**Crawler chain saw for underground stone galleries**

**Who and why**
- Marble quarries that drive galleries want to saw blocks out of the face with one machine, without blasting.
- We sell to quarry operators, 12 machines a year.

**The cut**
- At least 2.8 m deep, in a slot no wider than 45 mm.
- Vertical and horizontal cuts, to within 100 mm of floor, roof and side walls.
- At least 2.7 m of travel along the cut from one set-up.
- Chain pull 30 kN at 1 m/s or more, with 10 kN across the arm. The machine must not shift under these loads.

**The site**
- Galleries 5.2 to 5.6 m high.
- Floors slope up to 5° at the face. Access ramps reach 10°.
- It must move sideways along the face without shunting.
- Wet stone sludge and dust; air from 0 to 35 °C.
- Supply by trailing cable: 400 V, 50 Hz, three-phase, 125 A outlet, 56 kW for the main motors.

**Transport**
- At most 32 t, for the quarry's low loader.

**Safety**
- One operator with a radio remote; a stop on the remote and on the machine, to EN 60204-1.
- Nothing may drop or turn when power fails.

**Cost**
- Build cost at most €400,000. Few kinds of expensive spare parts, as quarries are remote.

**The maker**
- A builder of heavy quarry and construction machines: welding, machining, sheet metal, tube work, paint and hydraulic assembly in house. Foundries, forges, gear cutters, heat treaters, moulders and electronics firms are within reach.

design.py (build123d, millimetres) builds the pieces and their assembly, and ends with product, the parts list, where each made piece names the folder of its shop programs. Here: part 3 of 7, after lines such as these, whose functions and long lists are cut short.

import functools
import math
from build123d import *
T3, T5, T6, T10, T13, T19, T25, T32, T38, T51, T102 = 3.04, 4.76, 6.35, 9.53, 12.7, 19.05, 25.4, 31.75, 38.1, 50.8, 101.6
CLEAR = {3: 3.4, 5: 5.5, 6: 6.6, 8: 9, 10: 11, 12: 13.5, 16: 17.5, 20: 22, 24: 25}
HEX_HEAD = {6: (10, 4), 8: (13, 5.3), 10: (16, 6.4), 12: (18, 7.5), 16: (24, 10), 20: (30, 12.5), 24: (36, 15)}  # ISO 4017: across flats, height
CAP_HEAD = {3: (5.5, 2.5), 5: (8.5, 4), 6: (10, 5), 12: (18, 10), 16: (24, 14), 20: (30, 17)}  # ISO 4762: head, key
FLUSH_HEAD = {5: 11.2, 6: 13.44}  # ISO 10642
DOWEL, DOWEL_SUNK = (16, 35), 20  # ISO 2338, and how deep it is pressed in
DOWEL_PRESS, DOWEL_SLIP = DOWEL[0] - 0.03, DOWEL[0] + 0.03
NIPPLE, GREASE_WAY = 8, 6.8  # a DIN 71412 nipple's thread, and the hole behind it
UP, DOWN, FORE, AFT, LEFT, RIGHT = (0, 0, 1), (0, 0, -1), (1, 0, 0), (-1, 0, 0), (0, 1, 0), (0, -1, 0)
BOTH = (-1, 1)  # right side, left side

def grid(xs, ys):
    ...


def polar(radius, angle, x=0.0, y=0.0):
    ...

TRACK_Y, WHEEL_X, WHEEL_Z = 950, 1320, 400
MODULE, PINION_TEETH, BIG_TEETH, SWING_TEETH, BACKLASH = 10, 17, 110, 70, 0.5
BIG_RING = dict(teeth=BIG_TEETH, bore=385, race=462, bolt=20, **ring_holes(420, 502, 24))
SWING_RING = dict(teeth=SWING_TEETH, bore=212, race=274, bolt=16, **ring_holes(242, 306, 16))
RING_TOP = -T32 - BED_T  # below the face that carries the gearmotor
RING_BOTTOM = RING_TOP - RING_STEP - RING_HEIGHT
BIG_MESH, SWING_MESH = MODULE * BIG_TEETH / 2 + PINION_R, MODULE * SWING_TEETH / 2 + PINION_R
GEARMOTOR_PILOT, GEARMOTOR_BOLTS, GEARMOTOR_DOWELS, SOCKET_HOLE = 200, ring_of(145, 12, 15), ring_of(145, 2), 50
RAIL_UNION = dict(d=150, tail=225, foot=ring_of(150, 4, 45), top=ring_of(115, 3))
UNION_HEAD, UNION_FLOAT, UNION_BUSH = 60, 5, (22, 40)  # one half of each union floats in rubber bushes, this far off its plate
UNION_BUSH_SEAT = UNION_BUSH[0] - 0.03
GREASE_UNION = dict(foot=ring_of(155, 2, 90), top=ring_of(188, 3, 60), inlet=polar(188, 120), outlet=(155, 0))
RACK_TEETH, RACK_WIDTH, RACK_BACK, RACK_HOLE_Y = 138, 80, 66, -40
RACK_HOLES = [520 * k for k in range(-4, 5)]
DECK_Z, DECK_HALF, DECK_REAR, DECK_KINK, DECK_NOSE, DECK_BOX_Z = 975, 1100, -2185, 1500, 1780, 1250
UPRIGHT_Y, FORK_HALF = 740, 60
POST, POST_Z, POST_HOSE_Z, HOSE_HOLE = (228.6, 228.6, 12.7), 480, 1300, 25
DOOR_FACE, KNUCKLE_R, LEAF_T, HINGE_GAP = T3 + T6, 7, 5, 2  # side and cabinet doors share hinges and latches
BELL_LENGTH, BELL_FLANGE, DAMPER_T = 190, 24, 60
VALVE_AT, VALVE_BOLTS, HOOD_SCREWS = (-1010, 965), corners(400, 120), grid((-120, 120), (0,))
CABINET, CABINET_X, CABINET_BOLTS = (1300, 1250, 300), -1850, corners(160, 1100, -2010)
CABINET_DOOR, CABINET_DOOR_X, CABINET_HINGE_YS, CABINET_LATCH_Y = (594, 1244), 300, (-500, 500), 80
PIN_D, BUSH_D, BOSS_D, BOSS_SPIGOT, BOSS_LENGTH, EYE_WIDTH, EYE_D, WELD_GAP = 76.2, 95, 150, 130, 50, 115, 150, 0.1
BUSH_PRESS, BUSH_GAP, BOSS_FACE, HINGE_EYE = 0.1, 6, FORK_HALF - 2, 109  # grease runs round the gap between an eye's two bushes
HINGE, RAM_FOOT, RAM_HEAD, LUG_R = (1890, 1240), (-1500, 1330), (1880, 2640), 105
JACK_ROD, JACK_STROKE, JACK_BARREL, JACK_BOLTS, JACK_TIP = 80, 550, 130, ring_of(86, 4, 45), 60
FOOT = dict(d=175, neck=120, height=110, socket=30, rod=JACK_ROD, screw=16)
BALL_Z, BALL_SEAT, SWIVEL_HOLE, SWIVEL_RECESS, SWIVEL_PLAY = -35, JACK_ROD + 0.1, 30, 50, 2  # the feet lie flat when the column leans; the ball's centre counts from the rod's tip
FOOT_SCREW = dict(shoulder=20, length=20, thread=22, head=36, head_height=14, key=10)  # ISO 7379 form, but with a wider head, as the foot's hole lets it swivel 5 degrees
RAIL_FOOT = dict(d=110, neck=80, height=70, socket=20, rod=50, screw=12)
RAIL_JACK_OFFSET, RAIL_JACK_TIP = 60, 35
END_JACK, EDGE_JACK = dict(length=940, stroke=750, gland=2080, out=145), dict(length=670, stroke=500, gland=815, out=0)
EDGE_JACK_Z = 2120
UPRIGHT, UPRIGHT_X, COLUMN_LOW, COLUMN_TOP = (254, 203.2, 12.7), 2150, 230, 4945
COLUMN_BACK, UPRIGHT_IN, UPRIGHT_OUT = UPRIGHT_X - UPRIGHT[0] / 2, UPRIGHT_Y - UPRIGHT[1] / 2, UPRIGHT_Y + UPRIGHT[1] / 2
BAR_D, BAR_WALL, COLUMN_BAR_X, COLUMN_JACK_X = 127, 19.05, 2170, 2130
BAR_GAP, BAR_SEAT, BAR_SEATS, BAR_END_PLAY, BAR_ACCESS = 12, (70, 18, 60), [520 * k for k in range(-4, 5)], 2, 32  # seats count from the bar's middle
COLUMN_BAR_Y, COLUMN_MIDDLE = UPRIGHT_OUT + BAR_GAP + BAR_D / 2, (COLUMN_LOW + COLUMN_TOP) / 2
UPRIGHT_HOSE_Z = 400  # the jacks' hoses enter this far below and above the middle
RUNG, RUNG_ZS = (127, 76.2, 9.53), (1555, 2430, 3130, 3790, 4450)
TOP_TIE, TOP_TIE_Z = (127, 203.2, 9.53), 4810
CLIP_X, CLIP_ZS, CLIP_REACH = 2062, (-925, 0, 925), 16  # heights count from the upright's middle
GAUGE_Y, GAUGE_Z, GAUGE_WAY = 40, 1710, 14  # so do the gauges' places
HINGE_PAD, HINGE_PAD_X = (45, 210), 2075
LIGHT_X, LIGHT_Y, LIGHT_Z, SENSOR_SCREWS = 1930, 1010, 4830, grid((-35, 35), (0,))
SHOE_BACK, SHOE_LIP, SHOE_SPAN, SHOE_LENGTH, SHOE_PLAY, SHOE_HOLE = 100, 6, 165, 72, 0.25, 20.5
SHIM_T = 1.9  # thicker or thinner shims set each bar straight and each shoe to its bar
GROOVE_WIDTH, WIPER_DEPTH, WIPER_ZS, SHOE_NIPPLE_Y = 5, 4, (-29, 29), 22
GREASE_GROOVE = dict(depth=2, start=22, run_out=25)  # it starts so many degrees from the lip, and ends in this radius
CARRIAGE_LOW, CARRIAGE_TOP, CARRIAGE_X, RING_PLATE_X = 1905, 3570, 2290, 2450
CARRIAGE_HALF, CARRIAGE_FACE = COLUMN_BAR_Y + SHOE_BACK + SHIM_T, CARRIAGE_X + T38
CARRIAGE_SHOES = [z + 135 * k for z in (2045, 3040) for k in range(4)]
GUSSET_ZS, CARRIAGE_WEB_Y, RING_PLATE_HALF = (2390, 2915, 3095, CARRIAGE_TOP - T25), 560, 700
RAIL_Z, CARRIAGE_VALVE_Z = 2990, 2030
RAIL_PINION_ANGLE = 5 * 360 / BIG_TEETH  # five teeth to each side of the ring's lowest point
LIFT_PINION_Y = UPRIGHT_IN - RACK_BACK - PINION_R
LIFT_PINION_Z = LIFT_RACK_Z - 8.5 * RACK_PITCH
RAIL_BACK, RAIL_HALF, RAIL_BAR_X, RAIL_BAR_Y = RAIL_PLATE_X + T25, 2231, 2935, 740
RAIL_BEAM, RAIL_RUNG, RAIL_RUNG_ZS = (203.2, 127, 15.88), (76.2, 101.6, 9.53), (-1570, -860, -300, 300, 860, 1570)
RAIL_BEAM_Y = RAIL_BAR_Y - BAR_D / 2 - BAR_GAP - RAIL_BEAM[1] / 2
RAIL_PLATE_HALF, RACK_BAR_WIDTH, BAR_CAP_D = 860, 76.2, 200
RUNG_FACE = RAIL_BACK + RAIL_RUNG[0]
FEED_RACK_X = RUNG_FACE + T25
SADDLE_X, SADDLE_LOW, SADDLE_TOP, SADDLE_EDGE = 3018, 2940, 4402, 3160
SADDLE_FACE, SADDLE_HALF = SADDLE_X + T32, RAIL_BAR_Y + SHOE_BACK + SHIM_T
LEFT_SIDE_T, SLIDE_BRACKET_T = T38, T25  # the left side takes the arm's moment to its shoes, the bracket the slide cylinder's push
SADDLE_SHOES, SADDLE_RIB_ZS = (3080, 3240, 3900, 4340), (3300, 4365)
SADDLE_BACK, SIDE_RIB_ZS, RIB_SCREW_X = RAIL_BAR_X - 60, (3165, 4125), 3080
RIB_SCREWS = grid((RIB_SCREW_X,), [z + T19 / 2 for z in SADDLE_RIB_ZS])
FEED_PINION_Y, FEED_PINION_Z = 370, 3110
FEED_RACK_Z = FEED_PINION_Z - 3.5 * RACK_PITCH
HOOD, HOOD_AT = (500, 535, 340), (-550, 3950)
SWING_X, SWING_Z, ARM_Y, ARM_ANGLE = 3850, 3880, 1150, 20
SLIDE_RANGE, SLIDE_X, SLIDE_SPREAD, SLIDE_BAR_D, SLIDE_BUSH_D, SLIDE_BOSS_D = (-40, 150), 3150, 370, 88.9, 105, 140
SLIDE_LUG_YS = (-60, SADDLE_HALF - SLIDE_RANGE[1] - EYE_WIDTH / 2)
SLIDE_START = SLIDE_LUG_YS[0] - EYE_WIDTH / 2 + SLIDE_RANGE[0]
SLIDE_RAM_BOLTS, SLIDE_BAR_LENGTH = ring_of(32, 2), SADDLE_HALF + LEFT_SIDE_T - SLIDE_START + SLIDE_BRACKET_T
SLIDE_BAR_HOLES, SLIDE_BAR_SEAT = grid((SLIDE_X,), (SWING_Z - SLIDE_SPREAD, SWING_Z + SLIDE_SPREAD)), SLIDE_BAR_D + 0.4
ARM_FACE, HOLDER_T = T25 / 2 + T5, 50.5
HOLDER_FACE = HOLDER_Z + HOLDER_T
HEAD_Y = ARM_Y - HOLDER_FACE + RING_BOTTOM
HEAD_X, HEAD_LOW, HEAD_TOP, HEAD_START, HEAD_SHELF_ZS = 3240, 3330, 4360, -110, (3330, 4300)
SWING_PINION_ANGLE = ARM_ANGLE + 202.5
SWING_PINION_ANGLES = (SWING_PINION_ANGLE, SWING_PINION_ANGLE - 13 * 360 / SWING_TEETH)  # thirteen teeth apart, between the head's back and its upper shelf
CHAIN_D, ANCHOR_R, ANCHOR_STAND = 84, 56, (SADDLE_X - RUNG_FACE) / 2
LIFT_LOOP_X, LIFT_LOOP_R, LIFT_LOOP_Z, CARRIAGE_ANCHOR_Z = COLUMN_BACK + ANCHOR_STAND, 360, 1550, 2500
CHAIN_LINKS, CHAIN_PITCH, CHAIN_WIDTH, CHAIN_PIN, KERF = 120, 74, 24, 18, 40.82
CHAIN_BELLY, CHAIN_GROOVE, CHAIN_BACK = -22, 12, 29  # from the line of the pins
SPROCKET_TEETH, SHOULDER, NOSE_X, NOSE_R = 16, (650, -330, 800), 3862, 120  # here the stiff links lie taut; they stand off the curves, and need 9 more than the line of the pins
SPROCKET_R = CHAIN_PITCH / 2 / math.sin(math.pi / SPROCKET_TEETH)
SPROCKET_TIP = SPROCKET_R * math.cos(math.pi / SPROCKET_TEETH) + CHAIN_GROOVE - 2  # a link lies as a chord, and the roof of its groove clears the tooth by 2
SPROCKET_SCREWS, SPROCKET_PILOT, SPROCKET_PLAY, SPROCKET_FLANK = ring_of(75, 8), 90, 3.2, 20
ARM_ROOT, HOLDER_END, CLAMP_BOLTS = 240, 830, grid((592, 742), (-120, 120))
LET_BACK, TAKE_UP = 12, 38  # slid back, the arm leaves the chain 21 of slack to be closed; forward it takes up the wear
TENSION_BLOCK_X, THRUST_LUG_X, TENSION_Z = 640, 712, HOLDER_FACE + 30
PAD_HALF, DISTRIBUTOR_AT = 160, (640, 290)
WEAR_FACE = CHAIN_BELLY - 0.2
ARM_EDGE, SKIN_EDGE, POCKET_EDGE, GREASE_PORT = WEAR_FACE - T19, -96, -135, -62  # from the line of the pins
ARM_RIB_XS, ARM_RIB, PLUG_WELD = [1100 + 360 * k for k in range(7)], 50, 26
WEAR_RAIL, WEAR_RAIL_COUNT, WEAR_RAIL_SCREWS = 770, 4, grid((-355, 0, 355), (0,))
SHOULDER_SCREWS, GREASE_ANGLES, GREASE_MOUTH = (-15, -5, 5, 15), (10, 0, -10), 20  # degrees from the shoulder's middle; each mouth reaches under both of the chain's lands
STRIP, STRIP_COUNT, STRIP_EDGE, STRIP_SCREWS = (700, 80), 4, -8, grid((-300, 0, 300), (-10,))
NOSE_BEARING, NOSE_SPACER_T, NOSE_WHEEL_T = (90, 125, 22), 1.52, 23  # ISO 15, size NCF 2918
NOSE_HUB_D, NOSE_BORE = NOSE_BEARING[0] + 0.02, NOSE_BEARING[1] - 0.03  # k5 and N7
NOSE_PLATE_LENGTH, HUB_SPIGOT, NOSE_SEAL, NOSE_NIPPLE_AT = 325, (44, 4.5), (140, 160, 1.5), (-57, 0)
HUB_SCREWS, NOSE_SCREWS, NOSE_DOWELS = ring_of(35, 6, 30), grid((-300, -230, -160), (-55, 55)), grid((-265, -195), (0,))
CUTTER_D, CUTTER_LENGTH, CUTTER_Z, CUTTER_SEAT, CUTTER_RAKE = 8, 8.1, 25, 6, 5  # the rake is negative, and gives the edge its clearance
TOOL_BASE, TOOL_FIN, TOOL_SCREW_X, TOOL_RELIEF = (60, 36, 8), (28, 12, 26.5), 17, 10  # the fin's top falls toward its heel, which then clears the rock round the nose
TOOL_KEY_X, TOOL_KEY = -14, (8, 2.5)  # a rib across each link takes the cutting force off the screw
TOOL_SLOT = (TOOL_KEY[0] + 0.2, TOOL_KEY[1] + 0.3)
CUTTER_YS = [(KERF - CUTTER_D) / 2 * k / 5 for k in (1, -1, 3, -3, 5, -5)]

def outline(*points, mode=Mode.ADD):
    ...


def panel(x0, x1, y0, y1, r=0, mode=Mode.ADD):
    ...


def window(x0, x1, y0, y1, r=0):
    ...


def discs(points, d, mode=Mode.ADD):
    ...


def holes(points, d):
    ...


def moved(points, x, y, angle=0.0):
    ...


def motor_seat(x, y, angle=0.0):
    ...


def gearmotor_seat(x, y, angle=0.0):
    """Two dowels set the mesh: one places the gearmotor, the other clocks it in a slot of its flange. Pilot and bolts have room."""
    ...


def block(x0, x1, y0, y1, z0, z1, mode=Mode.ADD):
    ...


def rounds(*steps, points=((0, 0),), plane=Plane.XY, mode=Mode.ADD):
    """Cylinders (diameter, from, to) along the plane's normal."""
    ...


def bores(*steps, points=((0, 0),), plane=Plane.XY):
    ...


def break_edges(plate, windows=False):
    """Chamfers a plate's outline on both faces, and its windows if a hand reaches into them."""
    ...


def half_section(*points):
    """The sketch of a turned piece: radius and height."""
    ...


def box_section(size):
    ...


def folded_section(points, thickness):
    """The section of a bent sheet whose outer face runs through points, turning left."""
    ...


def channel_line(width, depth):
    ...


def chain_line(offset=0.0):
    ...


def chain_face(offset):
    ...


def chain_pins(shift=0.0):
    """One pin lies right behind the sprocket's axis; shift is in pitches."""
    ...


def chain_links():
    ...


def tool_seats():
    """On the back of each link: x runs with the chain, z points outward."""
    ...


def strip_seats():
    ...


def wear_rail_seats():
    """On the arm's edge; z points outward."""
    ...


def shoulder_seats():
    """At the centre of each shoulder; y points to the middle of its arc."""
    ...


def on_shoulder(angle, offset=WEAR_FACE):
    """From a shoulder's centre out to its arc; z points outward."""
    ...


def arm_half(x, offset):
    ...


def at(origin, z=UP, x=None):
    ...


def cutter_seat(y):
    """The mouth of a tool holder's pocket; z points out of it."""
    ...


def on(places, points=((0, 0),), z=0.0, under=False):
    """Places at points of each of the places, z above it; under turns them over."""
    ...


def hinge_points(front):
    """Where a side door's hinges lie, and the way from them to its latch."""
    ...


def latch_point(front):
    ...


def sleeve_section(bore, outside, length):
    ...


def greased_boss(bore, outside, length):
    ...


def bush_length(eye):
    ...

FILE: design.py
def make_jack_rod():
    end = -JACK_TIP - JACK_STROKE - 120
    with BuildPart() as part:
        with BuildSketch(Plane.XZ):  # the ball end
            discs([(0, BALL_Z)], JACK_ROD)
            panel(0, JACK_ROD, BALL_Z, 0, mode=Mode.INTERSECT)
        revolve()
        rounds((100, end, end + 80), (JACK_ROD, end + 80, BALL_Z))
        bores((FOOT["screw"], -40, 0))
    return part.part


def rail_jack_bolts(jack):
    return grid((-60, 60 - jack["length"]), (-68, 68))


def rail_jack_barrel(jack):
    """Foot-mounted; its feet stand on x = RAIL_JACK_OFFSET."""
    with BuildPart() as part:
        rounds((90, -jack["length"], 0))
        for z in (-60, 60 - jack["length"]):
            block(RAIL_JACK_OFFSET - 20, RAIL_JACK_OFFSET, -92, 92, z - 25, z + 25)
            block(0, RAIL_JACK_OFFSET, -40, 40, z - 25, z + 25)
        bores((70.1, -jack["stroke"] - 130, -70), (RAIL_FOOT["rod"] + 0.1, -70, 0))
        bores((CLEAR[16], 0, RAIL_JACK_OFFSET), points=[(y, z) for z, y in rail_jack_bolts(jack)], plane=Plane.YZ)
    return part.part


def rail_jack_rod(jack):
    end = -RAIL_JACK_TIP - jack["stroke"] - 130
    with BuildPart() as part:
        rounds((70, end, end + 60), (RAIL_FOOT["rod"], end + 60, 0))
        bores((RAIL_FOOT["screw"], -30, 0))
    return part.part


def foot_outside(foot):
    """z = 0 is the rod's tip; the sole points to +z."""
    sole, r, neck = foot["height"] - foot["socket"], foot["d"] / 2, foot["neck"] / 2
    return [(neck - 2, -foot["socket"]), (neck, 2 - foot["socket"]), (neck, sole * 0.4), (r, sole * 0.7), (r, sole - 2), (r - 2, sole)]


def make_jack_foot():
    """Swivels on the rod's greased ball end, and hangs on the head of a shoulder screw."""
    mouth, web, sole = -FOOT["socket"], FOOT_SCREW["length"] - SWIVEL_PLAY, FOOT["height"] - FOOT["socket"]
    ball, hole, recess = FOOT["rod"] / 2, SWIVEL_HOLE / 2, SWIVEL_RECESS / 2
    with BuildPart() as part:
        with BuildSketch(Plane.XZ):
            outline((hole, 0), (ball - 2, mouth + 3), (ball + 1, mouth), *foot_outside(FOOT), (recess, sole), (recess, web), (hole, web))
            holes([(0, BALL_Z)], BALL_SEAT)
        revolve()
    return part.part


def make_rail_jack_foot():
    mouth, sole, socket, screw = -RAIL_FOOT["socket"], RAIL_FOOT["height"] - RAIL_FOOT["socket"], RAIL_FOOT["rod"] / 2 + 0.15, CLEAR[RAIL_FOOT["screw"]] / 2
    with BuildPart() as part:
        revolve(half_section((screw, 0), (socket, 0), (socket, mouth + 1), (socket + 1, mouth), *foot_outside(RAIL_FOOT), (screw + 6, sole), (screw + 6, sole / 2), (screw, sole / 2)))
    return part.part


# ---------------------------------------------------------------- column
def bar_screw_holes(x):
    """A tube's holes for its guide bar, which lies toward +y: the screws go in through the far wall."""
    bores((CLEAR[20], 0, UPRIGHT[1]), (BAR_ACCESS, -UPRIGHT[1], 0), points=grid(BAR_SEATS, (x,)), plane=Plane.ZX)


def make_upright():
    with BuildPart() as part:  # the right one is turned end for end
        extrude(box_section(UPRIGHT), COLUMN_TOP - COLUMN_MIDDLE, both=True)
        bores((HOSE_HOLE, -UPRIGHT[0], 0), points=[(0, way * UPRIGHT_HOSE_Z) for way in BOTH], plane=Plane.YZ)
        bar_screw_holes(COLUMN_BAR_X - UPRIGHT_X)
        bores((8, 0, UPRIGHT[1]), points=grid(CLIP_ZS, (CLIP_X - UPRIGHT_X,)), plane=Plane.ZX)
        for way in BOTH:
            bores((GAUGE_WAY, -UPRIGHT[0], 0), points=[(GAUGE_Y, way * GAUGE_Z)], plane=Plane.YZ)
            bores((6, -UPRIGHT[0], 0), points=moved(SENSOR_SCREWS, GAUGE_Y, way * GAUGE_Z, 90), plane=Plane.YZ)
    return part.part


def guide_bar(half):
    """Hardened and ground hollow shaft; its tapped holes face -y."""
    with BuildPart() as part:
        rounds((BAR_D, BAR_END_PLAY - half, half - BAR_END_PLAY))
        bores((BAR_D - 2 * BAR_WALL, -half, half))
        bores((20, -BAR_D / 2, 0), points=grid(BAR_SEATS, (0,)), plane=Plane.ZX)
    return part.part


def make_column_bar():
    return guide_bar(COLUMN_TOP - COLUMN_MIDDLE)


def make_bar_seat():
    """The bar runs along z through the origin."""
    (width, height, length), sole = BAR_SEAT, SHIM_T - BAR_GAP - BAR_D / 2
    with BuildPart() as part:
        with BuildSketch():
            panel(-width / 2, width / 2, sole, sole + height)
            holes([(0, 0)], BAR_D)
        extrude(amount=length / 2, both=True)
        bores((CLEAR[20], sole, 0), plane=Plane.ZX)
    return part.part


def make_bar_shim():
    with BuildPart() as part:
        with BuildSketch():
            RectangleRounded(BAR_SEAT[0], BAR_SEAT[2], 3)
            holes([(0, 0)], SHOE_HOLE)
        extrude(amount=SHIM_T)
    return part.part


def make_column_end():
    """Closes upright and guide bar, carries a jack, backs the rack and stops the carriage."""
    with BuildPart() as part:
        with BuildSketch():
            panel(COLUMN_BACK - 6, CARRIAGE_FACE + 5, UPRIGHT_IN - RACK_BACK + 6, COLUMN_BAR_Y + BAR_D / 2 + 10, 25)
            holes([(COLUMN_JACK_X, UPRIGHT_Y)], JACK_BARREL + 2)
            holes(moved(JACK_BOLTS, COLUMN_JACK_X, UPRIGHT_Y), 16)
        extrude(amount=T25)
    return part.part


def make_column_rung():
    with BuildPart() as part:
        extrude(box_section(RUNG), 2 * UPRIGHT_OUT)
    return part.part


def make_rung_cap():
    with BuildPart() as part:
        with BuildSketch():
            RectangleRounded(RUNG[0] - 8, RUNG[1] - 8, 15)
        extrude(amount=T5)
    return part.part


def make_hinge_pad():
    with BuildPart() as part:
        with BuildSketch():
            RectangleRounded(*HINGE_PAD, 5)
            holes(grid((0,), (-55, 55)), 18)  # plug welds
        extrude(amount=T6)
    return part.part


def make_cable_clip():
    with BuildPart() as part:  # holds a work light's cable on the upright
        block(-CLIP_REACH, 12, -10, 10, 0, 2)
        rounds((14, -10, 10), points=[(7, -CLIP_REACH)], plane=Plane.ZX)
        bores((10, -10, 10), points=[(7, -CLIP_REACH)], plane=Plane.ZX)
        bores((CLEAR[8], 0, 2))
    return part.part


def make_jack_gauge():
    with BuildPart() as part:
        add(sensor_block(45))
        rounds((20, 45, 70))
        rounds((50, -15, 15), points=[(90, 0)], plane=Plane.ZX)
    return part.part


def make_top_tie():
    with BuildPart() as part:
        extrude(box_section(TOP_TIE), 2 * UPRIGHT_IN)
        bores((6, -TOP_TIE[0] / 2, TOP_TIE[2] - TOP_TIE[0] / 2), points=[(0, UPRIGHT_IN + x) for x, _ in SENSOR_SCREWS], plane=Plane.YZ)
    return part.part


def lug_sketch(pin, below, above, bore):
    with BuildSketch() as sketch:
        outline((COLUMN_BACK, pin[1] - below), (COLUMN_BACK, pin[1] + above), polar(LUG_R, 125, *pin), polar(LUG_R, -110, *pin))
        discs([pin], 2 * LUG_R + 1)
        holes([pin], bore + 2 * WELD_GAP)
    return sketch.sketch


def make_hinge_lug():
    with BuildPart() as part:
        extrude(lug_sketch(HINGE, 150, 200, EYE_D), T38)
        bores((NIPPLE, HINGE[0] - 2 * LUG_R, HINGE[0]), points=[(HINGE[1], T38 / 2)], plane=Plane.YZ)
    return part.part


def make_tilt_lug():
    with BuildPart() as part:
        extrude(lug_sketch(RAM_HEAD, 150, 200, BOSS_SPIGOT), T32)
    return part.part


def make_light_bracket():
    with BuildPart() as part:  # holds the lamp beside the column's head, inboard of the arm as it swings back
        with BuildSketch():
            panel(LIGHT_X - 35, COLUMN_BACK, UPRIGHT_Y - 30, UPRIGHT_Y + 70)
            panel(LIGHT_X - 35, LIGHT_X + 35, UPRIGHT_Y, LIGHT_Y + 35, 15)
            holes([(LIGHT_X, LIGHT_Y)], CLEAR[10])
        extrude(amount=T10)
    return part.part


def chain_anchor(stand, low, high):
    """The end of an energy chain, where its hoses meet the pipes."""
    with BuildPart() as part:
        with BuildSketch():
            Circle(ANCHOR_R)
            outline((0, 1 - ANCHOR_R), (stand, low), (stand, high), (0, ANCHOR_R - 1))
            holes([(0, 0)], CHAIN_D)
        extrude(amount=T13)
    return part.part


def make_chain_anchor():
    return chain_anchor(ANCHOR_STAND, -ANCHOR_R, ANCHOR_R)


def make_carriage_anchor():
    return chain_anchor(CARRIAGE_X - LIFT_LOOP_X, 30, 170)


def make_work_light():
    with BuildPart() as part:
        rounds((40, 0, 40))
        rounds((100, -55, -10), (140, -10, 45), points=[(0, 100)], plane=Plane.YZ)
        bores((10, 0, 25))
    return part.part


def sensor_block(height):
    with BuildPart() as part:
        block(-45, 45, -30, 30, 0, 5)
        block(-25, 25, -30, 30, 5, height)
        bores((CLEAR[6], 0, 5), points=SENSOR_SCREWS)
    return part.part


def make_guide_shoe():
    """The bar runs along z through the origin."""
    bore, (depth, start, run_out) = BAR_D + 2 * SHOE_PLAY, GREASE_GROOVE.values()
    with BuildPart() as part:
        with BuildSketch():
            panel(-SHOE_SPAN / 2, SHOE_SPAN / 2, SHOE_LIP, SHOE_BACK)
            holes([(0, 0)], bore)
        extrude(amount=SHOE_LENGTH / 2, both=True)
        bores(*[(bore + 2 * WIPER_DEPTH, z - GROOVE_WIDTH / 2, z + GROOVE_WIDTH / 2) for z in WIPER_ZS])
        with BuildSketch():
            SlotArc(Edge.make_circle(bore / 2 + depth - run_out, start_angle=start, end_angle=180 - start), 2 * run_out)
        extrude(amount=GROOVE_WIDTH / 2, both=True, mode=Mode.SUBTRACT)
        bores((20, 0, SHOE_BACK), plane=Plane.ZX)
        bores((NIPPLE, -SHOE_SPAN / 2, 0), points=[(SHOE_NIPPLE_Y, 0)], plane=Plane.YZ)
    return part.part


def make_shoe_wiper():
    with BuildPart() as part:  # it presses on the bar
        with BuildSketch():
            Circle(BAR_D / 2 + SHOE_PLAY + WIPER_DEPTH)
            holes([(0, 0)], BAR_D - 1)
            window(-BAR_D, BAR_D, -BAR_D, SHOE_LIP)
        extrude(amount=GROOVE_WIDTH / 2, both=True)
    return part.part


def make_shoe_shim():
    with BuildPart() as part:
        with BuildSketch():
            RectangleRounded(SHOE_SPAN - 2, SHOE_LENGTH - 2, 3)
            holes([(0, 0)], CLEAR[20])
        extrude(amount=SHIM_T)
    return part.part


# ---------------------------------------------------------------- lift carriage
def rail_pinion_point(way):
    return polar(BIG_MESH, way * RAIL_PINION_ANGLE - 90, 0, RAIL_Z)


def make_carriage_plate():
    y, z = rail_pinion_point(1)
    with BuildPart() as part:
        with BuildSketch():
            panel(-CARRIAGE_HALF, CARRIAGE_HALF, CARRIAGE_LOW, CARRIAGE_TOP)
            window(-460, 460, RAIL_Z - 460, RAIL_Z + 460, 260)
            window(-y - 180, y + 180, z - 180, RAIL_Z, 180)
            for way in BOTH:
                gearmotor_seat(way * LIFT_PINION_Y, LIFT_PINION_Z, 90)
            holes(moved(VALVE_BOLTS, 0, CARRIAGE_VALVE_Z), 10)
        extrude(amount=T38)
    return part.part


def make_carriage_side():
    with BuildPart() as part:
        with BuildSketch():
            panel(COLUMN_BAR_X - SHOE_SPAN / 2, CARRIAGE_FACE, CARRIAGE_LOW, CARRIAGE_TOP)
            holes(grid((COLUMN_BAR_X,), CARRIAGE_SHOES), SHOE_HOLE)
        extrude(amount=T19)
    return part.part


def make_carriage_web():
    with BuildPart() as part:
        with BuildSketch():
            panel(CARRIAGE_FACE, RING_PLATE_X, GUSSET_ZS[0], CARRIAGE_TOP)
        extrude(amount=T25)
    return part.part


def make_carriage_lip():
    with BuildPart() as part:
        with BuildSketch():
            panel(COLUMN_BAR_X - SHOE_SPAN / 2 - 10, CARRIAGE_FACE + 80, CARRIAGE_HALF, CARRIAGE_HALF + T19 + 45, 8)
        extrude(amount=T19)
    return part.part


def make_carriage_gusset():
    """Wraps round the carriage's corner, from the web to the side plate's outer face."""
    out, back = CARRIAGE_HALF + T19, COLUMN_BAR_X - SHOE_SPAN / 2
    with BuildPart() as part:
        with BuildSketch():
            outline((CARRIAGE_FACE, CARRIAGE_WEB_Y + T25), (RING_PLATE_X, CARRIAGE_WEB_Y + T25), (RING_PLATE_X, out - 80), (CARRIAGE_FACE + 30, out + 35), (back + 20, out + 35), (back, out + 15),
                    (back, out), (CARRIAGE_FACE, out))
            holes([(CARRIAGE_FACE, out)], 24)  # clears the corner's weld
        extrude(amount=T25)
    return part.part

def make_ring_plate():
    y, z = rail_pinion_point(1)
    with BuildPart() as part:
        with BuildSketch():
            panel(-RING_PLATE_HALF, RING_PLATE_HALF, GUSSET_ZS[0] - 20, CARRIAGE_TOP)
            panel(-y - 190, y + 190, z - 190, RAIL_Z, 190)
            holes([(0, RAIL_Z)], RAIL_UNION["d"] + 10)
            holes(moved(RAIL_UNION["top"], 0, RAIL_Z, -90), UNION_BUSH_SEAT)
            holes(moved(BIG_RING["inner"], 0, RAIL_Z), CLEAR[20])
            holes(moved(BIG_RING["access"], 0, RAIL_Z, -45), SOCKET_HOLE)
            for way in BOTH:
                gearmotor_seat(*rail_pinion_point(way), way * RAIL_PINION_ANGLE)
        extrude(amount=T32)
    return part.part


# ---------------------------------------------------------------- rail
def make_rail_plate():
    with BuildPart() as part:
        with BuildSketch():
            RectangleRounded(2 * RAIL_BEAM_Y + 70, 2 * RAIL_PLATE_HALF, 30)
            holes([(0, 0)], RAIL_UNION["d"] + 50)
            holes(RAIL_UNION["foot"], 12)
        extrude(amount=T25)
    return part.part


def make_rail_beam():
    with BuildPart() as part:
        extrude(box_section(RAIL_BEAM), RAIL_HALF, both=True)
        bar_screw_holes(RAIL_BAR_X - RAIL_BACK - RAIL_BEAM[0] / 2)
    return part.part


def make_rail_bar():
    return guide_bar(RAIL_HALF)


def make_chain_guide():
    with BuildPart() as part:  # keeps the feed's energy chain from rack and pinion at every angle of the rail
        with BuildSketch():
            panel(RUNG_FACE, SADDLE_X - 20, RAIL_Z - RAIL_HALF, RAIL_Z + RAIL_RUNG_ZS[2] + 30)
        extrude(amount=T10)
    return part.part


def make_rail_rung():
    with BuildPart() as part:
        extrude(box_section(RAIL_RUNG), 2 * RAIL_BEAM_Y - RAIL_BEAM[1])
    return part.part


def make_rail_end():
    """Closes the beams; its round ends cap the guide bars and stop the saddle."""
    inner, outer, waist, front = RAIL_BEAM_Y - RAIL_BEAM[1] / 2 - 10, RAIL_BEAM_Y + RAIL_BEAM[1] / 2 + 10, FEED_RACK_X + 35, RAIL_BACK + RAIL_BEAM[0] + 10
    half = [(waist, inner - 80), (front, inner), (front, RAIL_BAR_Y), (RAIL_BAR_X - 80, RAIL_BAR_Y), (RAIL_BACK - 6, outer)]
    with BuildPart() as part:
        with BuildSketch():
            outline(*half, *[(x, -y) for x, y in half[::-1]])
            discs(grid((RAIL_BAR_X,), (-RAIL_BAR_Y, RAIL_BAR_Y)), BAR_CAP_D)
        extrude(amount=T19)
    return part.part


def make_feed_rack_bar():
    with BuildPart() as part:
        with BuildSketch():
            panel(-RAIL_HALF, RAIL_HALF, RACK_HOLE_Y - RACK_BAR_WIDTH / 2, RACK_HOLE_Y + RACK_BAR_WIDTH / 2)
            holes(grid([x + FEED_RACK_Z - RAIL_Z for x in RACK_HOLES], (RACK_HOLE_Y,)), 16)
        extrude(amount=T25)
    return part.part


def make_jack_plate():
    """Carries the end jack along the rail and the edge jack across it."""
    with BuildPart() as part:
        with BuildSketch():
            panel(-100, 100, RAIL_PLATE_HALF, RAIL_HALF - 5)
            panel(-RAIL_BEAM_Y - 35, EDGE_JACK["gland"] - 30, EDGE_JACK_Z - 100, RAIL_HALF - 5)
            holes([(y, END_JACK["gland"] + z) for z, y in rail_jack_bolts(END_JACK)], 16)
            holes([(EDGE_JACK["gland"] + y, EDGE_JACK_Z + z) for y, z in rail_jack_bolts(EDGE_JACK)], 16)
        extrude(amount=T25)
    return part.part


# ---------------------------------------------------------------- head carriage and head
def make_saddle_plate():
    with BuildPart() as part:
        with BuildSketch():
            panel(-SADDLE_HALF, SADDLE_HALF, SADDLE_LOW, SADDLE_TOP)
            gearmotor_seat(FEED_PINION_Y, FEED_PINION_Z)
            holes(moved(VALVE_BOLTS, *HOOD_AT, 90), 10)
            window(-560, -390, 3400, 3600, 50)  # hoses from the rail
        extrude(amount=T32)
    return part.part


def make_saddle_right_side():
    with BuildPart() as part:
        with BuildSketch():
            panel(SADDLE_BACK, SADDLE_EDGE, SADDLE_LOW, SADDLE_TOP, 10)
            holes(RIB_SCREWS, CLEAR[10])
            holes(grid((RAIL_BAR_X,), SADDLE_SHOES), SHOE_HOLE)
        extrude(amount=T19)
    return part.part


def make_saddle_left_side():
    with BuildPart() as part:  # also holds the slide bars' outer ends
        with BuildSketch():
            panel(SADDLE_BACK, HEAD_X - 5, SADDLE_LOW, SADDLE_TOP, 10)
            holes(grid((RAIL_BAR_X,), SADDLE_SHOES), SHOE_HOLE)
            holes(SLIDE_BAR_HOLES, SLIDE_BAR_SEAT)
        extrude(amount=LEFT_SIDE_T)
    return part.part


def make_side_rib():
    with BuildPart() as part:
        with BuildSketch():
            panel(SADDLE_BACK, SADDLE_EDGE, -SADDLE_HALF - T19 - 25, -SADDLE_HALF - T19)
        extrude(amount=T13)
    return part.part


def make_saddle_rib():
    with BuildPart() as part:
        with BuildSketch():
            panel(SADDLE_FACE, SADDLE_EDGE - 10, -SADDLE_HALF, SADDLE_HALF)
        extrude(amount=T19)
        bores((10, -SADDLE_HALF, 25 - SADDLE_HALF), points=[(T19 / 2, RIB_SCREW_X)], plane=Plane.ZX)  # a screw draws the side plate up for welding
    return part.part


def make_slide_bracket():
    with BuildPart() as part:
        with BuildSketch():
            panel(SADDLE_FACE, HEAD_X - 5, SADDLE_RIB_ZS[0] + T19, SADDLE_RIB_ZS[1])
            holes(SLIDE_BAR_HOLES, SLIDE_BAR_SEAT)
            holes(moved(SLIDE_RAM_BOLTS, SLIDE_X, SWING_Z), CLEAR[12])
            holes([(SLIDE_X, SWING_Z)], HOSE_HOLE)
        extrude(amount=SLIDE_BRACKET_T)
    return part.part


def make_slide_bar():
    with BuildPart() as part:  # bears in the holes of side plate and bracket
        with BuildSketch():
            Circle(SLIDE_BAR_D / 2)
        extrude(amount=SLIDE_BAR_LENGTH)
        bores((16, 0, 32), (16, SLIDE_BAR_LENGTH - 32, SLIDE_BAR_LENGTH))
    return part.part


def make_slide_boss():
    return greased_boss(SLIDE_BUSH_D, SLIDE_BOSS_D, EYE_WIDTH)


def make_slide_bush():
    with BuildPart() as part:  # its play takes up what two welded lugs differ by
        revolve(sleeve_section(SLIDE_BAR_D + 0.5, SLIDE_BUSH_D + BUSH_PRESS, bush_length(EYE_WIDTH)))
    return part.part


def make_slide_barrel():
    with BuildPart() as part:
        rounds((98, 0, 350))
        bores((80.1, 45, 45 + 60 + SLIDE_RANGE[1] - SLIDE_RANGE[0]), (50.1, 200, 350))
        bores((12, 0, 30), points=SLIDE_RAM_BOLTS)
    return part.part


def make_slide_rod():
    start, end = 45 - SLIDE_RANGE[0], SLIDE_LUG_YS[1] - T38 / 2 - SLIDE_START
    with BuildPart() as part:
        rounds((80, start, start + 60), (50, start + 60, end))
        bores((20, end - 45, end))
    return part.part


def slide_lug(middle_hole):
    with BuildPart() as part:
        with BuildSketch():
            panel(SLIDE_X - 95, HEAD_X, SWING_Z - SLIDE_SPREAD - 105, SWING_Z + SLIDE_SPREAD + 105)
            holes(SLIDE_BAR_HOLES, SLIDE_BOSS_D + 2 * WELD_GAP)
            holes([(SLIDE_X, SWING_Z)], middle_hole)
        extrude(amount=T38)
        bores((GREASE_WAY, SLIDE_X, HEAD_X), points=[(z, T38 / 2) for _, z in SLIDE_BAR_HOLES], plane=Plane.YZ)
    return part.part


def make_inner_slide_lug():
    return slide_lug(116)  # passes over the slide cylinder


def make_outer_slide_lug():
    return slide_lug(CLEAR[20])


def slide_nipple_points():
    return grid(SLIDE_LUG_YS, [z for _, z in SLIDE_BAR_HOLES])


def make_head_back():
    with BuildPart() as part:
        with BuildSketch():
            panel(HEAD_START, HEAD_Y, HEAD_LOW, HEAD_TOP)
            holes(slide_nipple_points(), NIPPLE)
        extrude(amount=T32)
    return part.part


def make_head_shelf():
    with BuildPart() as part:
        with BuildSketch():
            outline((HEAD_X + T32, HEAD_START), (HEAD_X + 130, HEAD_START), (SWING_X - 60, HEAD_Y - 330), (SWING_X - 60, HEAD_Y), (HEAD_X + T32, HEAD_Y))
        extrude(amount=T25)
    return part.part


def make_head_plate():
    r = MODULE * SWING_TEETH / 2 + 30
    with BuildPart() as part:
        with BuildSketch():
            outline((HEAD_X, HEAD_LOW - 15), (SWING_X - 40, HEAD_LOW - 15), polar(r, -40, SWING_X, SWING_Z), polar(r, 55, SWING_X, SWING_Z), (SWING_X - 60, HEAD_TOP), (HEAD_X, HEAD_TOP))
            discs([(SWING_X, SWING_Z)], 2 * r + 1)
            holes(moved(SWING_RING["inner"], SWING_X, SWING_Z, SWING_PINION_ANGLE), CLEAR[16])
            for points, d in ((SWING_RING["access"], SOCKET_HOLE), (GREASE_UNION["top"], UNION_BUSH_SEAT), ([GREASE_UNION["inlet"]], HOSE_HOLE)):
                holes(moved(points, SWING_X, SWING_Z, SWING_PINION_ANGLE), d)
            motor_seat(SWING_X, SWING_Z, SWING_PINION_ANGLE)
            for angle in SWING_PINION_ANGLES:
                gearmotor_seat(*polar(SWING_MESH, angle, SWING_X, SWING_Z), angle)
        extrude(amount=T32)
        break_edges(part)
    return part.part


def make_valve_hood():
    with BuildPart() as part:
        extrude(folded_section(channel_line(HOOD[0], HOOD[2]), T3), HOOD[1] / 2, both=True)
        bores((CLEAR[10], 0, T3), points=moved(HOOD_SCREWS, 0, 0, 90))
    return part.part


def make_hood_top():
    with BuildPart() as part:
        with BuildSketch():
            RectangleRounded(HOOD[2], HOOD[0], 9)
        extrude(amount=T3)
    return part.part


def make_hood_post():
    with BuildPart() as part:
        with BuildSketch():
            Circle(19.05 / 2)
            holes([(0, 0)], 11.05)
        extrude(amount=HOOD[2] - T3 - 150)
    return part.part


def make_chain_motor_case():
    with BuildPart() as part:
        revolve(half_section((60.05, -160), (90, -160), (GEARMOTOR_PILOT / 2, -140), (GEARMOTOR_PILOT / 2, 0), (165, 0), (165, 25), (125, 25), (125, 260), (110, 275), (110, 345), (95, 360), (95, 500), (70, 540),
                             (0, 540), (0, 0.1), (70.1, 0.1), (70.1, -20.1), (60.05, -20.1)))
        block(-60, 60, -120, 120, 420, 500)
        bores((CLEAR[16], 0, 25), points=GEARMOTOR_BOLTS)
    return part.part


def make_chain_motor_shaft():
    face = HEAD_Y - ARM_Y + T10 / 2
    with BuildPart() as part:
        rounds((140, -20, 0), (120, face + 30, -20), (190, face, face + 30), (SPROCKET_PILOT, face - T10, face))
        bores((16, face, face + 30), points=SPROCKET_SCREWS)
    return part.part


def grease_joint(gap):
    """Where the halves of the grease union run on each other, from the top down; their bearing is drawn as a ridge."""
    return [(135 + gap, -65), (135 + gap, -92), (141 + gap, -98), (135 + gap, -104), (135 + gap, RING_BOTTOM + 10)]


def make_grease_union_stator():
    top = -T32 - UNION_FLOAT
    with BuildPart() as part:  # lies round the chain motor's nose, inside the swing ring
        revolve(half_section((105, top), (205, top), (205, top - 25), (135, top - 25), *grease_joint(0), (105, RING_BOTTOM + 10)))
        bores((10, top - 25, top), points=GREASE_UNION["top"])
    return part.part


def make_grease_union_rotor():
    with BuildPart() as part:  # its outlet reaches through the arm holder and ends in an elbow
        revolve(half_section(*grease_joint(0.1), (135.1, RING_BOTTOM), (175, RING_BOTTOM), (175, -65)))
        rounds((20, HEAD_Y - ARM_Y + ARM_FACE, RING_BOTTOM), points=[GREASE_UNION["outlet"]])
        bores((10, RING_BOTTOM, RING_BOTTOM + 25), points=GREASE_UNION["foot"])
    return part.part


# ---------------------------------------------------------------- arm and chain
def make_chain_sprocket():
    root = polar(CHAIN_PIN / 2, 90 + SPROCKET_FLANK, 0, SPROCKET_PLAY / 2)
    mouth = polar(2 * CHAIN_GROOVE, SPROCKET_FLANK, *root)
    with BuildPart() as part:
        with BuildSketch():
            Circle(SPROCKET_TIP)
            with PolarLocations(SPROCKET_R, SPROCKET_TEETH):  # a seat for each of the chain's pins, with play along the pitch circle
                SlotCenterToCenter(SPROCKET_PLAY, CHAIN_PIN, rotation=90, mode=Mode.SUBTRACT)
                outline(root, mouth, (mouth[0], -mouth[1]), (root[0], -root[1]), mode=Mode.SUBTRACT)
            holes([(0, 0)], SPROCKET_PILOT + 0.4)
            holes(SPROCKET_SCREWS, CLEAR[16])
        extrude(amount=T10)
    return part.part


def take_up_slots(width):
    """Clamp bolts and thrust lug move in these as the chain is closed and tensioned."""
    for x, y in CLAMP_BOLTS:
        window(x - LET_BACK - 14, x + TAKE_UP + 14, y - width / 2, y + width / 2, 13)
    window(THRUST_LUG_X - LET_BACK - 5, THRUST_LUG_X + T38 + TAKE_UP + 5, -45, 45, 10)


def make_arm_holder():
    r = MODULE * SWING_TEETH / 2 + 15
    with BuildPart() as part:  # the ring's seat is ground after welding
        with BuildSketch():
            outline(polar(r, -80), (HOLDER_END, -195), (HOLDER_END, 195), polar(r, 80))
            Circle(r + 0.5)
            holes([(0, 0)], 230)
            holes(SWING_RING["outer"], 16)
            holes(moved(SWING_RING["outer_dowels"], 0, 0, SWING_PINION_ANGLE - ARM_ANGLE), DOWEL_PRESS)
            holes(GREASE_UNION["foot"], CLEAR[10])
            holes([GREASE_UNION["outlet"]], HOSE_HOLE)
            take_up_slots(62)
        extrude(amount=HOLDER_T)
    return part.part


def make_holder_pad():
    with BuildPart() as part:  # lifts the arm so that the chain clears the holder
        with BuildSketch():
            panel(400, HOLDER_END - 15, -PAD_HALF, PAD_HALF, 15)
            take_up_slots(27)
        extrude(amount=T13)
    return part.part


def make_clamp_plate():
    with BuildPart() as part:  # bridges a slot of the holder
        with BuildSketch():
            RectangleRounded(80, 100, 8)
            holes([(0, 0)], CLEAR[24])
        extrude(amount=T25)
    return part.part


def make_arm_guide():
    with BuildPart() as part:  # one on each side of the pad: they keep the arm from turning under its clamp
        with BuildSketch():
            panel(440, 780, PAD_HALF + 0.3, PAD_HALF + 40, 4)
        extrude(amount=T10)
    return part.part


def make_tension_block():
    with BuildPart() as part:
        with BuildSketch():
            panel(-45, 45, HOLDER_FACE, TENSION_Z + 32)
            holes([(0, TENSION_Z)], 24)
        extrude(amount=T38)
    return part.part


def make_thrust_lug():
    with BuildPart() as part:
        with BuildSketch():
            panel(-32, 32, T25 / 2, TENSION_Z + 25)
        extrude(amount=T38)
    return part.part


def strip_screws():
    return [tuple((seat * Pos(x, y)).position)[:2] for seat in strip_seats() for x, y in STRIP_SCREWS]


def grease_ports():
    return [tuple((seat * on_shoulder(angle, GREASE_PORT)).position)[:2] for seat in shoulder_seats() for angle in GREASE_ANGLES]


def make_arm():
    """The core of the blade: pockets make it light, and a skin on each face makes it stiff."""
    with BuildSketch() as pockets:
        for low, high in zip(ARM_RIB_XS, ARM_RIB_XS[1:]):
            half = [(x, arm_half(x, POCKET_EDGE)) for x in (low + ARM_RIB / 2, high - ARM_RIB / 2)]
            outline(*half, *[(x, -y) for x, y in half[::-1]])
        fillet(pockets.vertices(), 20)
    with BuildPart() as part:
        with BuildSketch():
            add(chain_face(ARM_EDGE))
            window(-500, ARM_ROOT, -600, 600)
            window(NOSE_X - 70, NOSE_X + 200, -200, 200)
            add(pockets.sketch, mode=Mode.SUBTRACT)
            holes([(NOSE_X, 0)], 2 * (NOSE_R + CHAIN_BELLY) + 8)
            holes(CLAMP_BOLTS, 24)
            holes(strip_screws() + moved(NOSE_SCREWS, NOSE_X, 0) + moved(SENSOR_SCREWS, *DISTRIBUTOR_AT), 6)
            holes(moved(NOSE_DOWELS, NOSE_X, 0), DOWEL_PRESS)
        extrude(amount=T25)
        for screw in rail_screws():
            bores((5, -T19 - 14, 0), plane=Plane(Pos(0, 0, T25 / 2) * screw))
        for way_out in [Pos(0, 0, T25 / 2) * seat * on_shoulder(angle, GREASE_PORT - 8) for seat in shoulder_seats() for angle in GREASE_ANGLES]:  # grease goes in at the face and comes out through the shoulder rail
            bores((8.5, 0, -GREASE_PORT), plane=Plane(way_out))
            with Locations(way_out * Rot(180, 0, 0)):
                Cone(8.5 / 2, 0, 0.3 * 8.5, align=(Align.CENTER, Align.CENTER, Align.MIN), mode=Mode.SUBTRACT)
        bores((5.5, T25 / 2, T25), points=grease_ports())
    return part.part


def make_arm_skin():
    plugs = [(x, share * arm_half(x, POCKET_EDGE)) for x in ARM_RIB_XS[:-1] for share in (-0.6, 0, 0.6)]
    with BuildPart() as part:  # welded round its edge, and through three plug holes to each rib
        with BuildSketch():
            add(chain_face(SKIN_EDGE))
            window(-500, ARM_ROOT + 10, -600, 600)
            window(NOSE_X - NOSE_PLATE_LENGTH - 8, NOSE_X + 200, -200, 200)
            window(THRUST_LUG_X - 6, THRUST_LUG_X + T38 + 6, -38, 38, 5)
            holes(plugs + CLAMP_BOLTS, PLUG_WELD)
            holes(moved(SENSOR_SCREWS, *DISTRIBUTOR_AT), CLEAR[6])
        extrude(amount=T5)
        break_edges(part)
    return part.part


def rail_screws():
    """The heads of the screws that hold wear rails and shoulder rails."""
    return on(wear_rail_seats(), WEAR_RAIL_SCREWS, T19) + [seat * on_shoulder(angle) for seat in shoulder_seats() for angle in SHOULDER_SCREWS]


def make_wear_rail():
    with BuildPart() as part:  # the chain's two lands slide on it, one each side of the screws
        with BuildSketch():
            Rectangle(WEAR_RAIL, T25 - 0.4)
        extrude(amount=T19)
        with Locations(*[(x, y, T19) for x, y in WEAR_RAIL_SCREWS]):
            CounterSinkHole(CLEAR[5] / 2, FLUSH_HEAD[5] / 2, counter_sink_angle=90)
    return part.part


def make_shoulder_rail():
    r, half = SHOULDER[2], math.degrees(chain_line()[6].length / SHOULDER[2]) / 2
    with BuildPart() as part:  # hardened, drawn true to the arm by its screws, and greased at three places; the chain's full pull presses on it with 3 MPa
        with BuildSketch() as sketch:
            Circle(r + WEAR_FACE)
            holes([(0, 0)], 2 * (r + ARM_EDGE))
            outline((0, 0), polar(2 * r, 90 - half), polar(2 * r, 90 + half), mode=Mode.INTERSECT)
            fillet(sketch.vertices().sort_by(Axis.X)[0], 12)  # leads the chain in from the sprocket
        extrude(amount=T25 / 2 - 0.2, both=True)
        with Locations(*[on_shoulder(angle) for angle in SHOULDER_SCREWS]):
            CounterSinkHole(CLEAR[5] / 2, FLUSH_HEAD[5] / 2, counter_sink_angle=90)
        with Locations(*[on_shoulder(angle) for angle in GREASE_ANGLES]):
            CounterSinkHole(GREASE_WAY / 2, GREASE_MOUTH / 2, counter_sink_angle=90)
    return part.part


def make_guide_strip():
    with BuildPart() as part:
        with BuildSketch():
            RectangleRounded(*STRIP, 3)
        extrude(amount=T5)
        with Locations(*[(x, y, T5) for x, y in STRIP_SCREWS]):
            CounterSinkHole(CLEAR[6] / 2, FLUSH_HEAD[6] / 2, counter_sink_angle=90)
    return part.part


def make_nose_plate():
    with BuildPart() as part:
        with BuildSketch():
            with Locations((-NOSE_X, 0)):
                add(chain_face(STRIP_EDGE))
            window(-NOSE_X - 500, -NOSE_PLATE_LENGTH, -600, 600)
            holes([(0, 0)], HUB_SPIGOT[0] + 0.2)
            holes(NOSE_DOWELS, DOWEL_SLIP)
            holes([NOSE_NIPPLE_AT], NIPPLE - 0.03)
        extrude(amount=T5)
        with Locations(*[(x, y, T5) for x, y in NOSE_SCREWS + HUB_SCREWS]):
            CounterSinkHole(CLEAR[6] / 2, FLUSH_HEAD[6] / 2, counter_sink_angle=90)
    return part.part


def make_nose_hub():
    r, shoulder, spigot, height = NOSE_HUB_D / 2, NOSE_SPACER_T + NOSE_BEARING[2], HUB_SPIGOT[0] / 2, HUB_SPIGOT[1]
    with BuildPart() as part:  # its spigots bear the chain's pull in the nose plates
        revolve(half_section((0, -height), (spigot - 0.5, -height), (spigot, 0.5 - height), (spigot, 0), (r - 1, 0), (r, 1), (r, shoulder - 0.8), (r + 0.8, shoulder), (r + 5, shoulder),
                             (r + 5, T25 - 0.5), (r + 4.5, T25), (spigot, T25), (spigot, T25 + height - 0.5), (spigot - 0.5, T25 + height), (0, T25 + height)))
        bores((6, 0, T25), points=HUB_SCREWS)
    return part.part


def make_nose_seal():
    with BuildPart() as part:  # it presses on the nose wheel's face
        rounds((NOSE_SEAL[1], -NOSE_SEAL[2], 0))
        bores((NOSE_SEAL[0], -NOSE_SEAL[2], 0))
    return part.part


def make_nose_nipple():
    with BuildPart() as part:
        revolve(half_section((1, 0), (NIPPLE / 2, 0), (NIPPLE / 2, T5), (3, T5), (1, T5 - 2)))
    return part.part


def make_nose_spacer():
    with BuildPart() as part:
        with BuildSketch():
            Circle(NOSE_HUB_D / 2 + 6)
            holes([(0, 0)], NOSE_HUB_D + 0.4)
        extrude(amount=NOSE_SPACER_T)
    return part.part


def nose_bearing_ring(d, gap):
    """The ring whose seat has the diameter d; the rollers are drawn as a ridge."""
    bore, outside, width = NOSE_BEARING
    r, middle = d / 2, (bore + outside) / 4 + gap
    corner = r + math.copysign(1.1, middle - r)
    with BuildPart() as part:
        revolve(half_section((r, 1.1), (corner, 0), (middle, 0), (middle, width / 2 - 4), (middle + 4, width / 2), (middle, width / 2 + 4), (middle, width), (corner, width), (r, width - 1.1)))
    return part.part


def make_nose_wheel():
    with BuildPart() as part:
        revolve(sleeve_section(NOSE_BORE, 2 * (NOSE_R + CHAIN_BELLY), NOSE_WHEEL_T))
    return part.part


def make_cutting_chain():
    """Forked links, whose pins cross the groove that the sprocket's teeth run in; drawn as one closed chain"""
    links, pins, (width, height) = chain_links(), chain_pins(), TOOL_KEY
    key = [(TOOL_KEY_X + u * width / 2, -CHAIN_BACK - v * height) for u, v in ((1, 0), (1, 1), (-1, 1), (-1, 0))]
    with BuildPart() as part:
        with BuildSketch():
            add(chain_face(CHAIN_GROOVE + 8))
            with Locations(*links):
                outline((-33, -5), (33, -5), (35.5, -CHAIN_BACK), *key, (-35.5, -CHAIN_BACK))
            add(chain_face(CHAIN_BELLY), mode=Mode.SUBTRACT)
            with Locations(*pins):
                Circle(CHAIN_PIN / 2 - 2, mode=Mode.SUBTRACT)
        extrude(amount=CHAIN_WIDTH / 2, both=True)
        extrude(chain_face(CHAIN_GROOVE), 5.5, both=True, mode=Mode.SUBTRACT)
        with Locations(*pins):
            Cylinder(CHAIN_PIN / 2, CHAIN_WIDTH - 2)
        with Locations(*[seat * Pos(TOOL_SCREW_X, 0, -6) for seat in tool_seats()]):
            Cylinder(3, 12, mode=Mode.SUBTRACT)
    return part.part


def fin_middle(cutter_y):
    limit = (TOOL_BASE[1] - TOOL_FIN[1]) / 2
    return max(-limit, min(limit, cutter_y))


def tool_holder(cutter_y):
    """Sits on z = 0 and cuts toward +x; holders differ only in where the fin and the cutter's pocket lie."""
    length, width, base = TOOL_BASE
    with BuildPart() as part:
        with BuildSketch():
            Rectangle(length, width)
            holes([(TOOL_SCREW_X, 0)], CLEAR[6])
        extrude(amount=base)
        with BuildSketch(Plane.XY.offset(base)):
            panel(-TOOL_FIN[0], 0, fin_middle(cutter_y) - TOOL_FIN[1] / 2, fin_middle(cutter_y) + TOOL_FIN[1] / 2)
        extrude(amount=TOOL_FIN[2] - base)
        split(bisect_by=Plane(Pos(0, 0, TOOL_FIN[2]) * Rot(0, -TOOL_RELIEF, 0)), keep=Keep.BOTTOM)
        block(TOOL_KEY_X - TOOL_SLOT[0] / 2, TOOL_KEY_X + TOOL_SLOT[0] / 2, -width, width, 0, TOOL_SLOT[1], Mode.SUBTRACT)
        bores((CUTTER_D + 0.1, -CUTTER_SEAT, 1), plane=Plane(cutter_seat(cutter_y)))
    return part.part


def make_tool_holder_a():
    return tool_holder(CUTTER_YS[0])


def make_tool_holder_b():
    return tool_holder(CUTTER_YS[1])


def make_tool_holder_c():
    return tool_holder(CUTTER_YS[2])


def make_tool_holder_d():
    return tool_holder(CUTTER_YS[3])


def make_tool_holder_e():
    return tool_holder(CUTTER_YS[4])


def make_tool_holder_f():
    return tool_holder(CUTTER_YS[5])


def make_cutter():
    with BuildPart() as part:
        rounds((CUTTER_D, 0, CUTTER_LENGTH))
    return part.part


# ---------------------------------------------------------------- standard fasteners
@functools.cache
def bolt(d, length):
    flats, height = HEX_HEAD[d]
    with BuildPart() as part:
        with BuildSketch():
            RegularPolygon(flats / 2, 6, major_radius=False)
        extrude(amount=height)
        rounds((d, -length, 0))
    return part.part


@functools.cache
def cap_screw(d, length):
    head, key = CAP_HEAD[d]
    with BuildPart() as part:
        rounds((head, 0, d), (d, -length, 0))
        with BuildSketch(Plane.XY.offset(d)):
            RegularPolygon(key / 2, 6, major_radius=False)
        extrude(amount=-0.55 * d, mode=Mode.SUBTRACT)
    return part.part


@functools.cache
def flush_screw(d, length):
    r = FLUSH_HEAD[d] / 2
    with BuildPart() as part:
        revolve(half_section((0, 0), (r, 0), (d / 2, d / 2 - r), (d / 2, -length), (0, -length)))
        with BuildSketch():
            RegularPolygon(d / 2 - 1, 6, major_radius=False)
        extrude(amount=-0.4 * d, mode=Mode.SUBTRACT)
    return part.part


def make_dowel():
    with BuildPart() as part:
        rounds((DOWEL[0], 0, DOWEL[1]))
        chamfer(part.edges().filter_by(GeomType.CIRCLE), 1.6)
    return part.part


def make_shoulder_screw():
    """z = 0 is the shoulder, which is tightened against the jack's rod."""
    shoulder, length, thread, head, head_height, key = FOOT_SCREW.values()
    with BuildPart() as part:
        rounds((FOOT["screw"], -thread, 0), (shoulder, 0, length), (head, length, length + head_height))
        with BuildSketch(Plane.XY.offset(length + head_height)):
            RegularPolygon(key / 2, 6, major_radius=False)
        extrude(amount=-0.55 * FOOT["screw"], mode=Mode.SUBTRACT)
    return part.part


def make_grease_nipple():
    with BuildPart() as part:
        with BuildSketch():
            RegularPolygon(5, 6, major_radius=False)
        extrude(amount=4)
        revolve(half_section((0, -6), (NIPPLE / 2, -6), (NIPPLE / 2, 4), (2.4, 6), (3.25, 9), (2, 11), (0, 11)))
    return part.part


def make_lock_nut():
    with BuildPart() as part:
        with BuildSketch():
            RegularPolygon(18, 6, major_radius=False)
            holes([(0, 0)], 24)
        extrude(amount=21.5)
    return part.part


# ---------------------------------------------------------------- where the joints and units lie
def bearing(angle):
    x, z = polar(1, angle)
    return x, 0, z


def wheels(x):
    """Right and left wheel; z points outboard."""
    return [at((x, way * TRACK_Y, WHEEL_Z), (0, way, 0)) for way in BOTH]


def pin_places(pin):
    """Right and left pin joint; z points outboard."""
    return [at((pin[0], way * UPRIGHT_Y, pin[1]), (0, way, 0)) for way in BOTH]


def fork_bosses(pin):
    return both_ends(pin_places(pin), BOSS_FACE)


def right_and_left(x, y, heights):
    """For guide bars and what lies along them; y points outboard."""
    return [Pos(x, way * y, z) * Rot(90 - 90 * way, 0, 0) for way in BOTH for z in heights]


def shoe_backs(shoes):
    return [shoe * at((0, SHOE_BACK, 0), LEFT) for shoe in shoes]


def shoe_wipers(shoes):
    return [shoe * Pos(0, 0, z) for shoe in shoes for z in WIPER_ZS]


def shoe_nipples(shoes):
    return [shoe * at((-SHOE_SPAN / 2, SHOE_NIPPLE_Y, 0), AFT) for shoe in shoes]


def under_seats(seats, depth):
    """So far inboard of the tube's face; z points inboard."""
    return [seat * at((0, -BAR_D / 2 - BAR_GAP - depth, 0), RIGHT) for seat in seats]


def both_ends(places, z):
    return [place * Rot(turn, 0, 0) * Pos(0, 0, z) for place in places for turn in (0, 180)]


def outer_dowels(place, ring):
    return on([place], ring["outer_dowels"], RING_BOTTOM - DOWEL_SUNK)


def inner_dowels(place, ring):
    return on([place], ring["inner_dowels"], RING_TOP + DOWEL_SUNK, under=True)


def motor_dowels(motors):
    return on(motors, GEARMOTOR_DOWELS, -DOWEL_SUNK)


def door_hinges(front):
    """On the wall: z points outward, x toward the latch."""
    points, toward = hinge_points(front)
    return [at((x, way * DECK_HALF, z), (0, way, 0), (toward, 0, 0)) for way in BOTH for x, z in points]


def door_latches(front):
    x, z = latch_point(front)
    return [at((x, way * DECK_HALF, z), (0, way, 0), AFT if front else FORE) for way in BOTH]


def cabinet_hinges(way):
    return [BOX * at((way * (CABINET_DOOR_X + CABINET_DOOR[0] / 2 + HINGE_GAP), y, CABINET[2]), UP, (-way, 0, 0)) for y in CABINET_HINGE_YS]


def glands(thread, entries):
    return [BOX * place for size, place in entries if size == thread]


def motor_place(motor):
    return Pos(*motor["at"], DECK_Z + DAMPER_T)
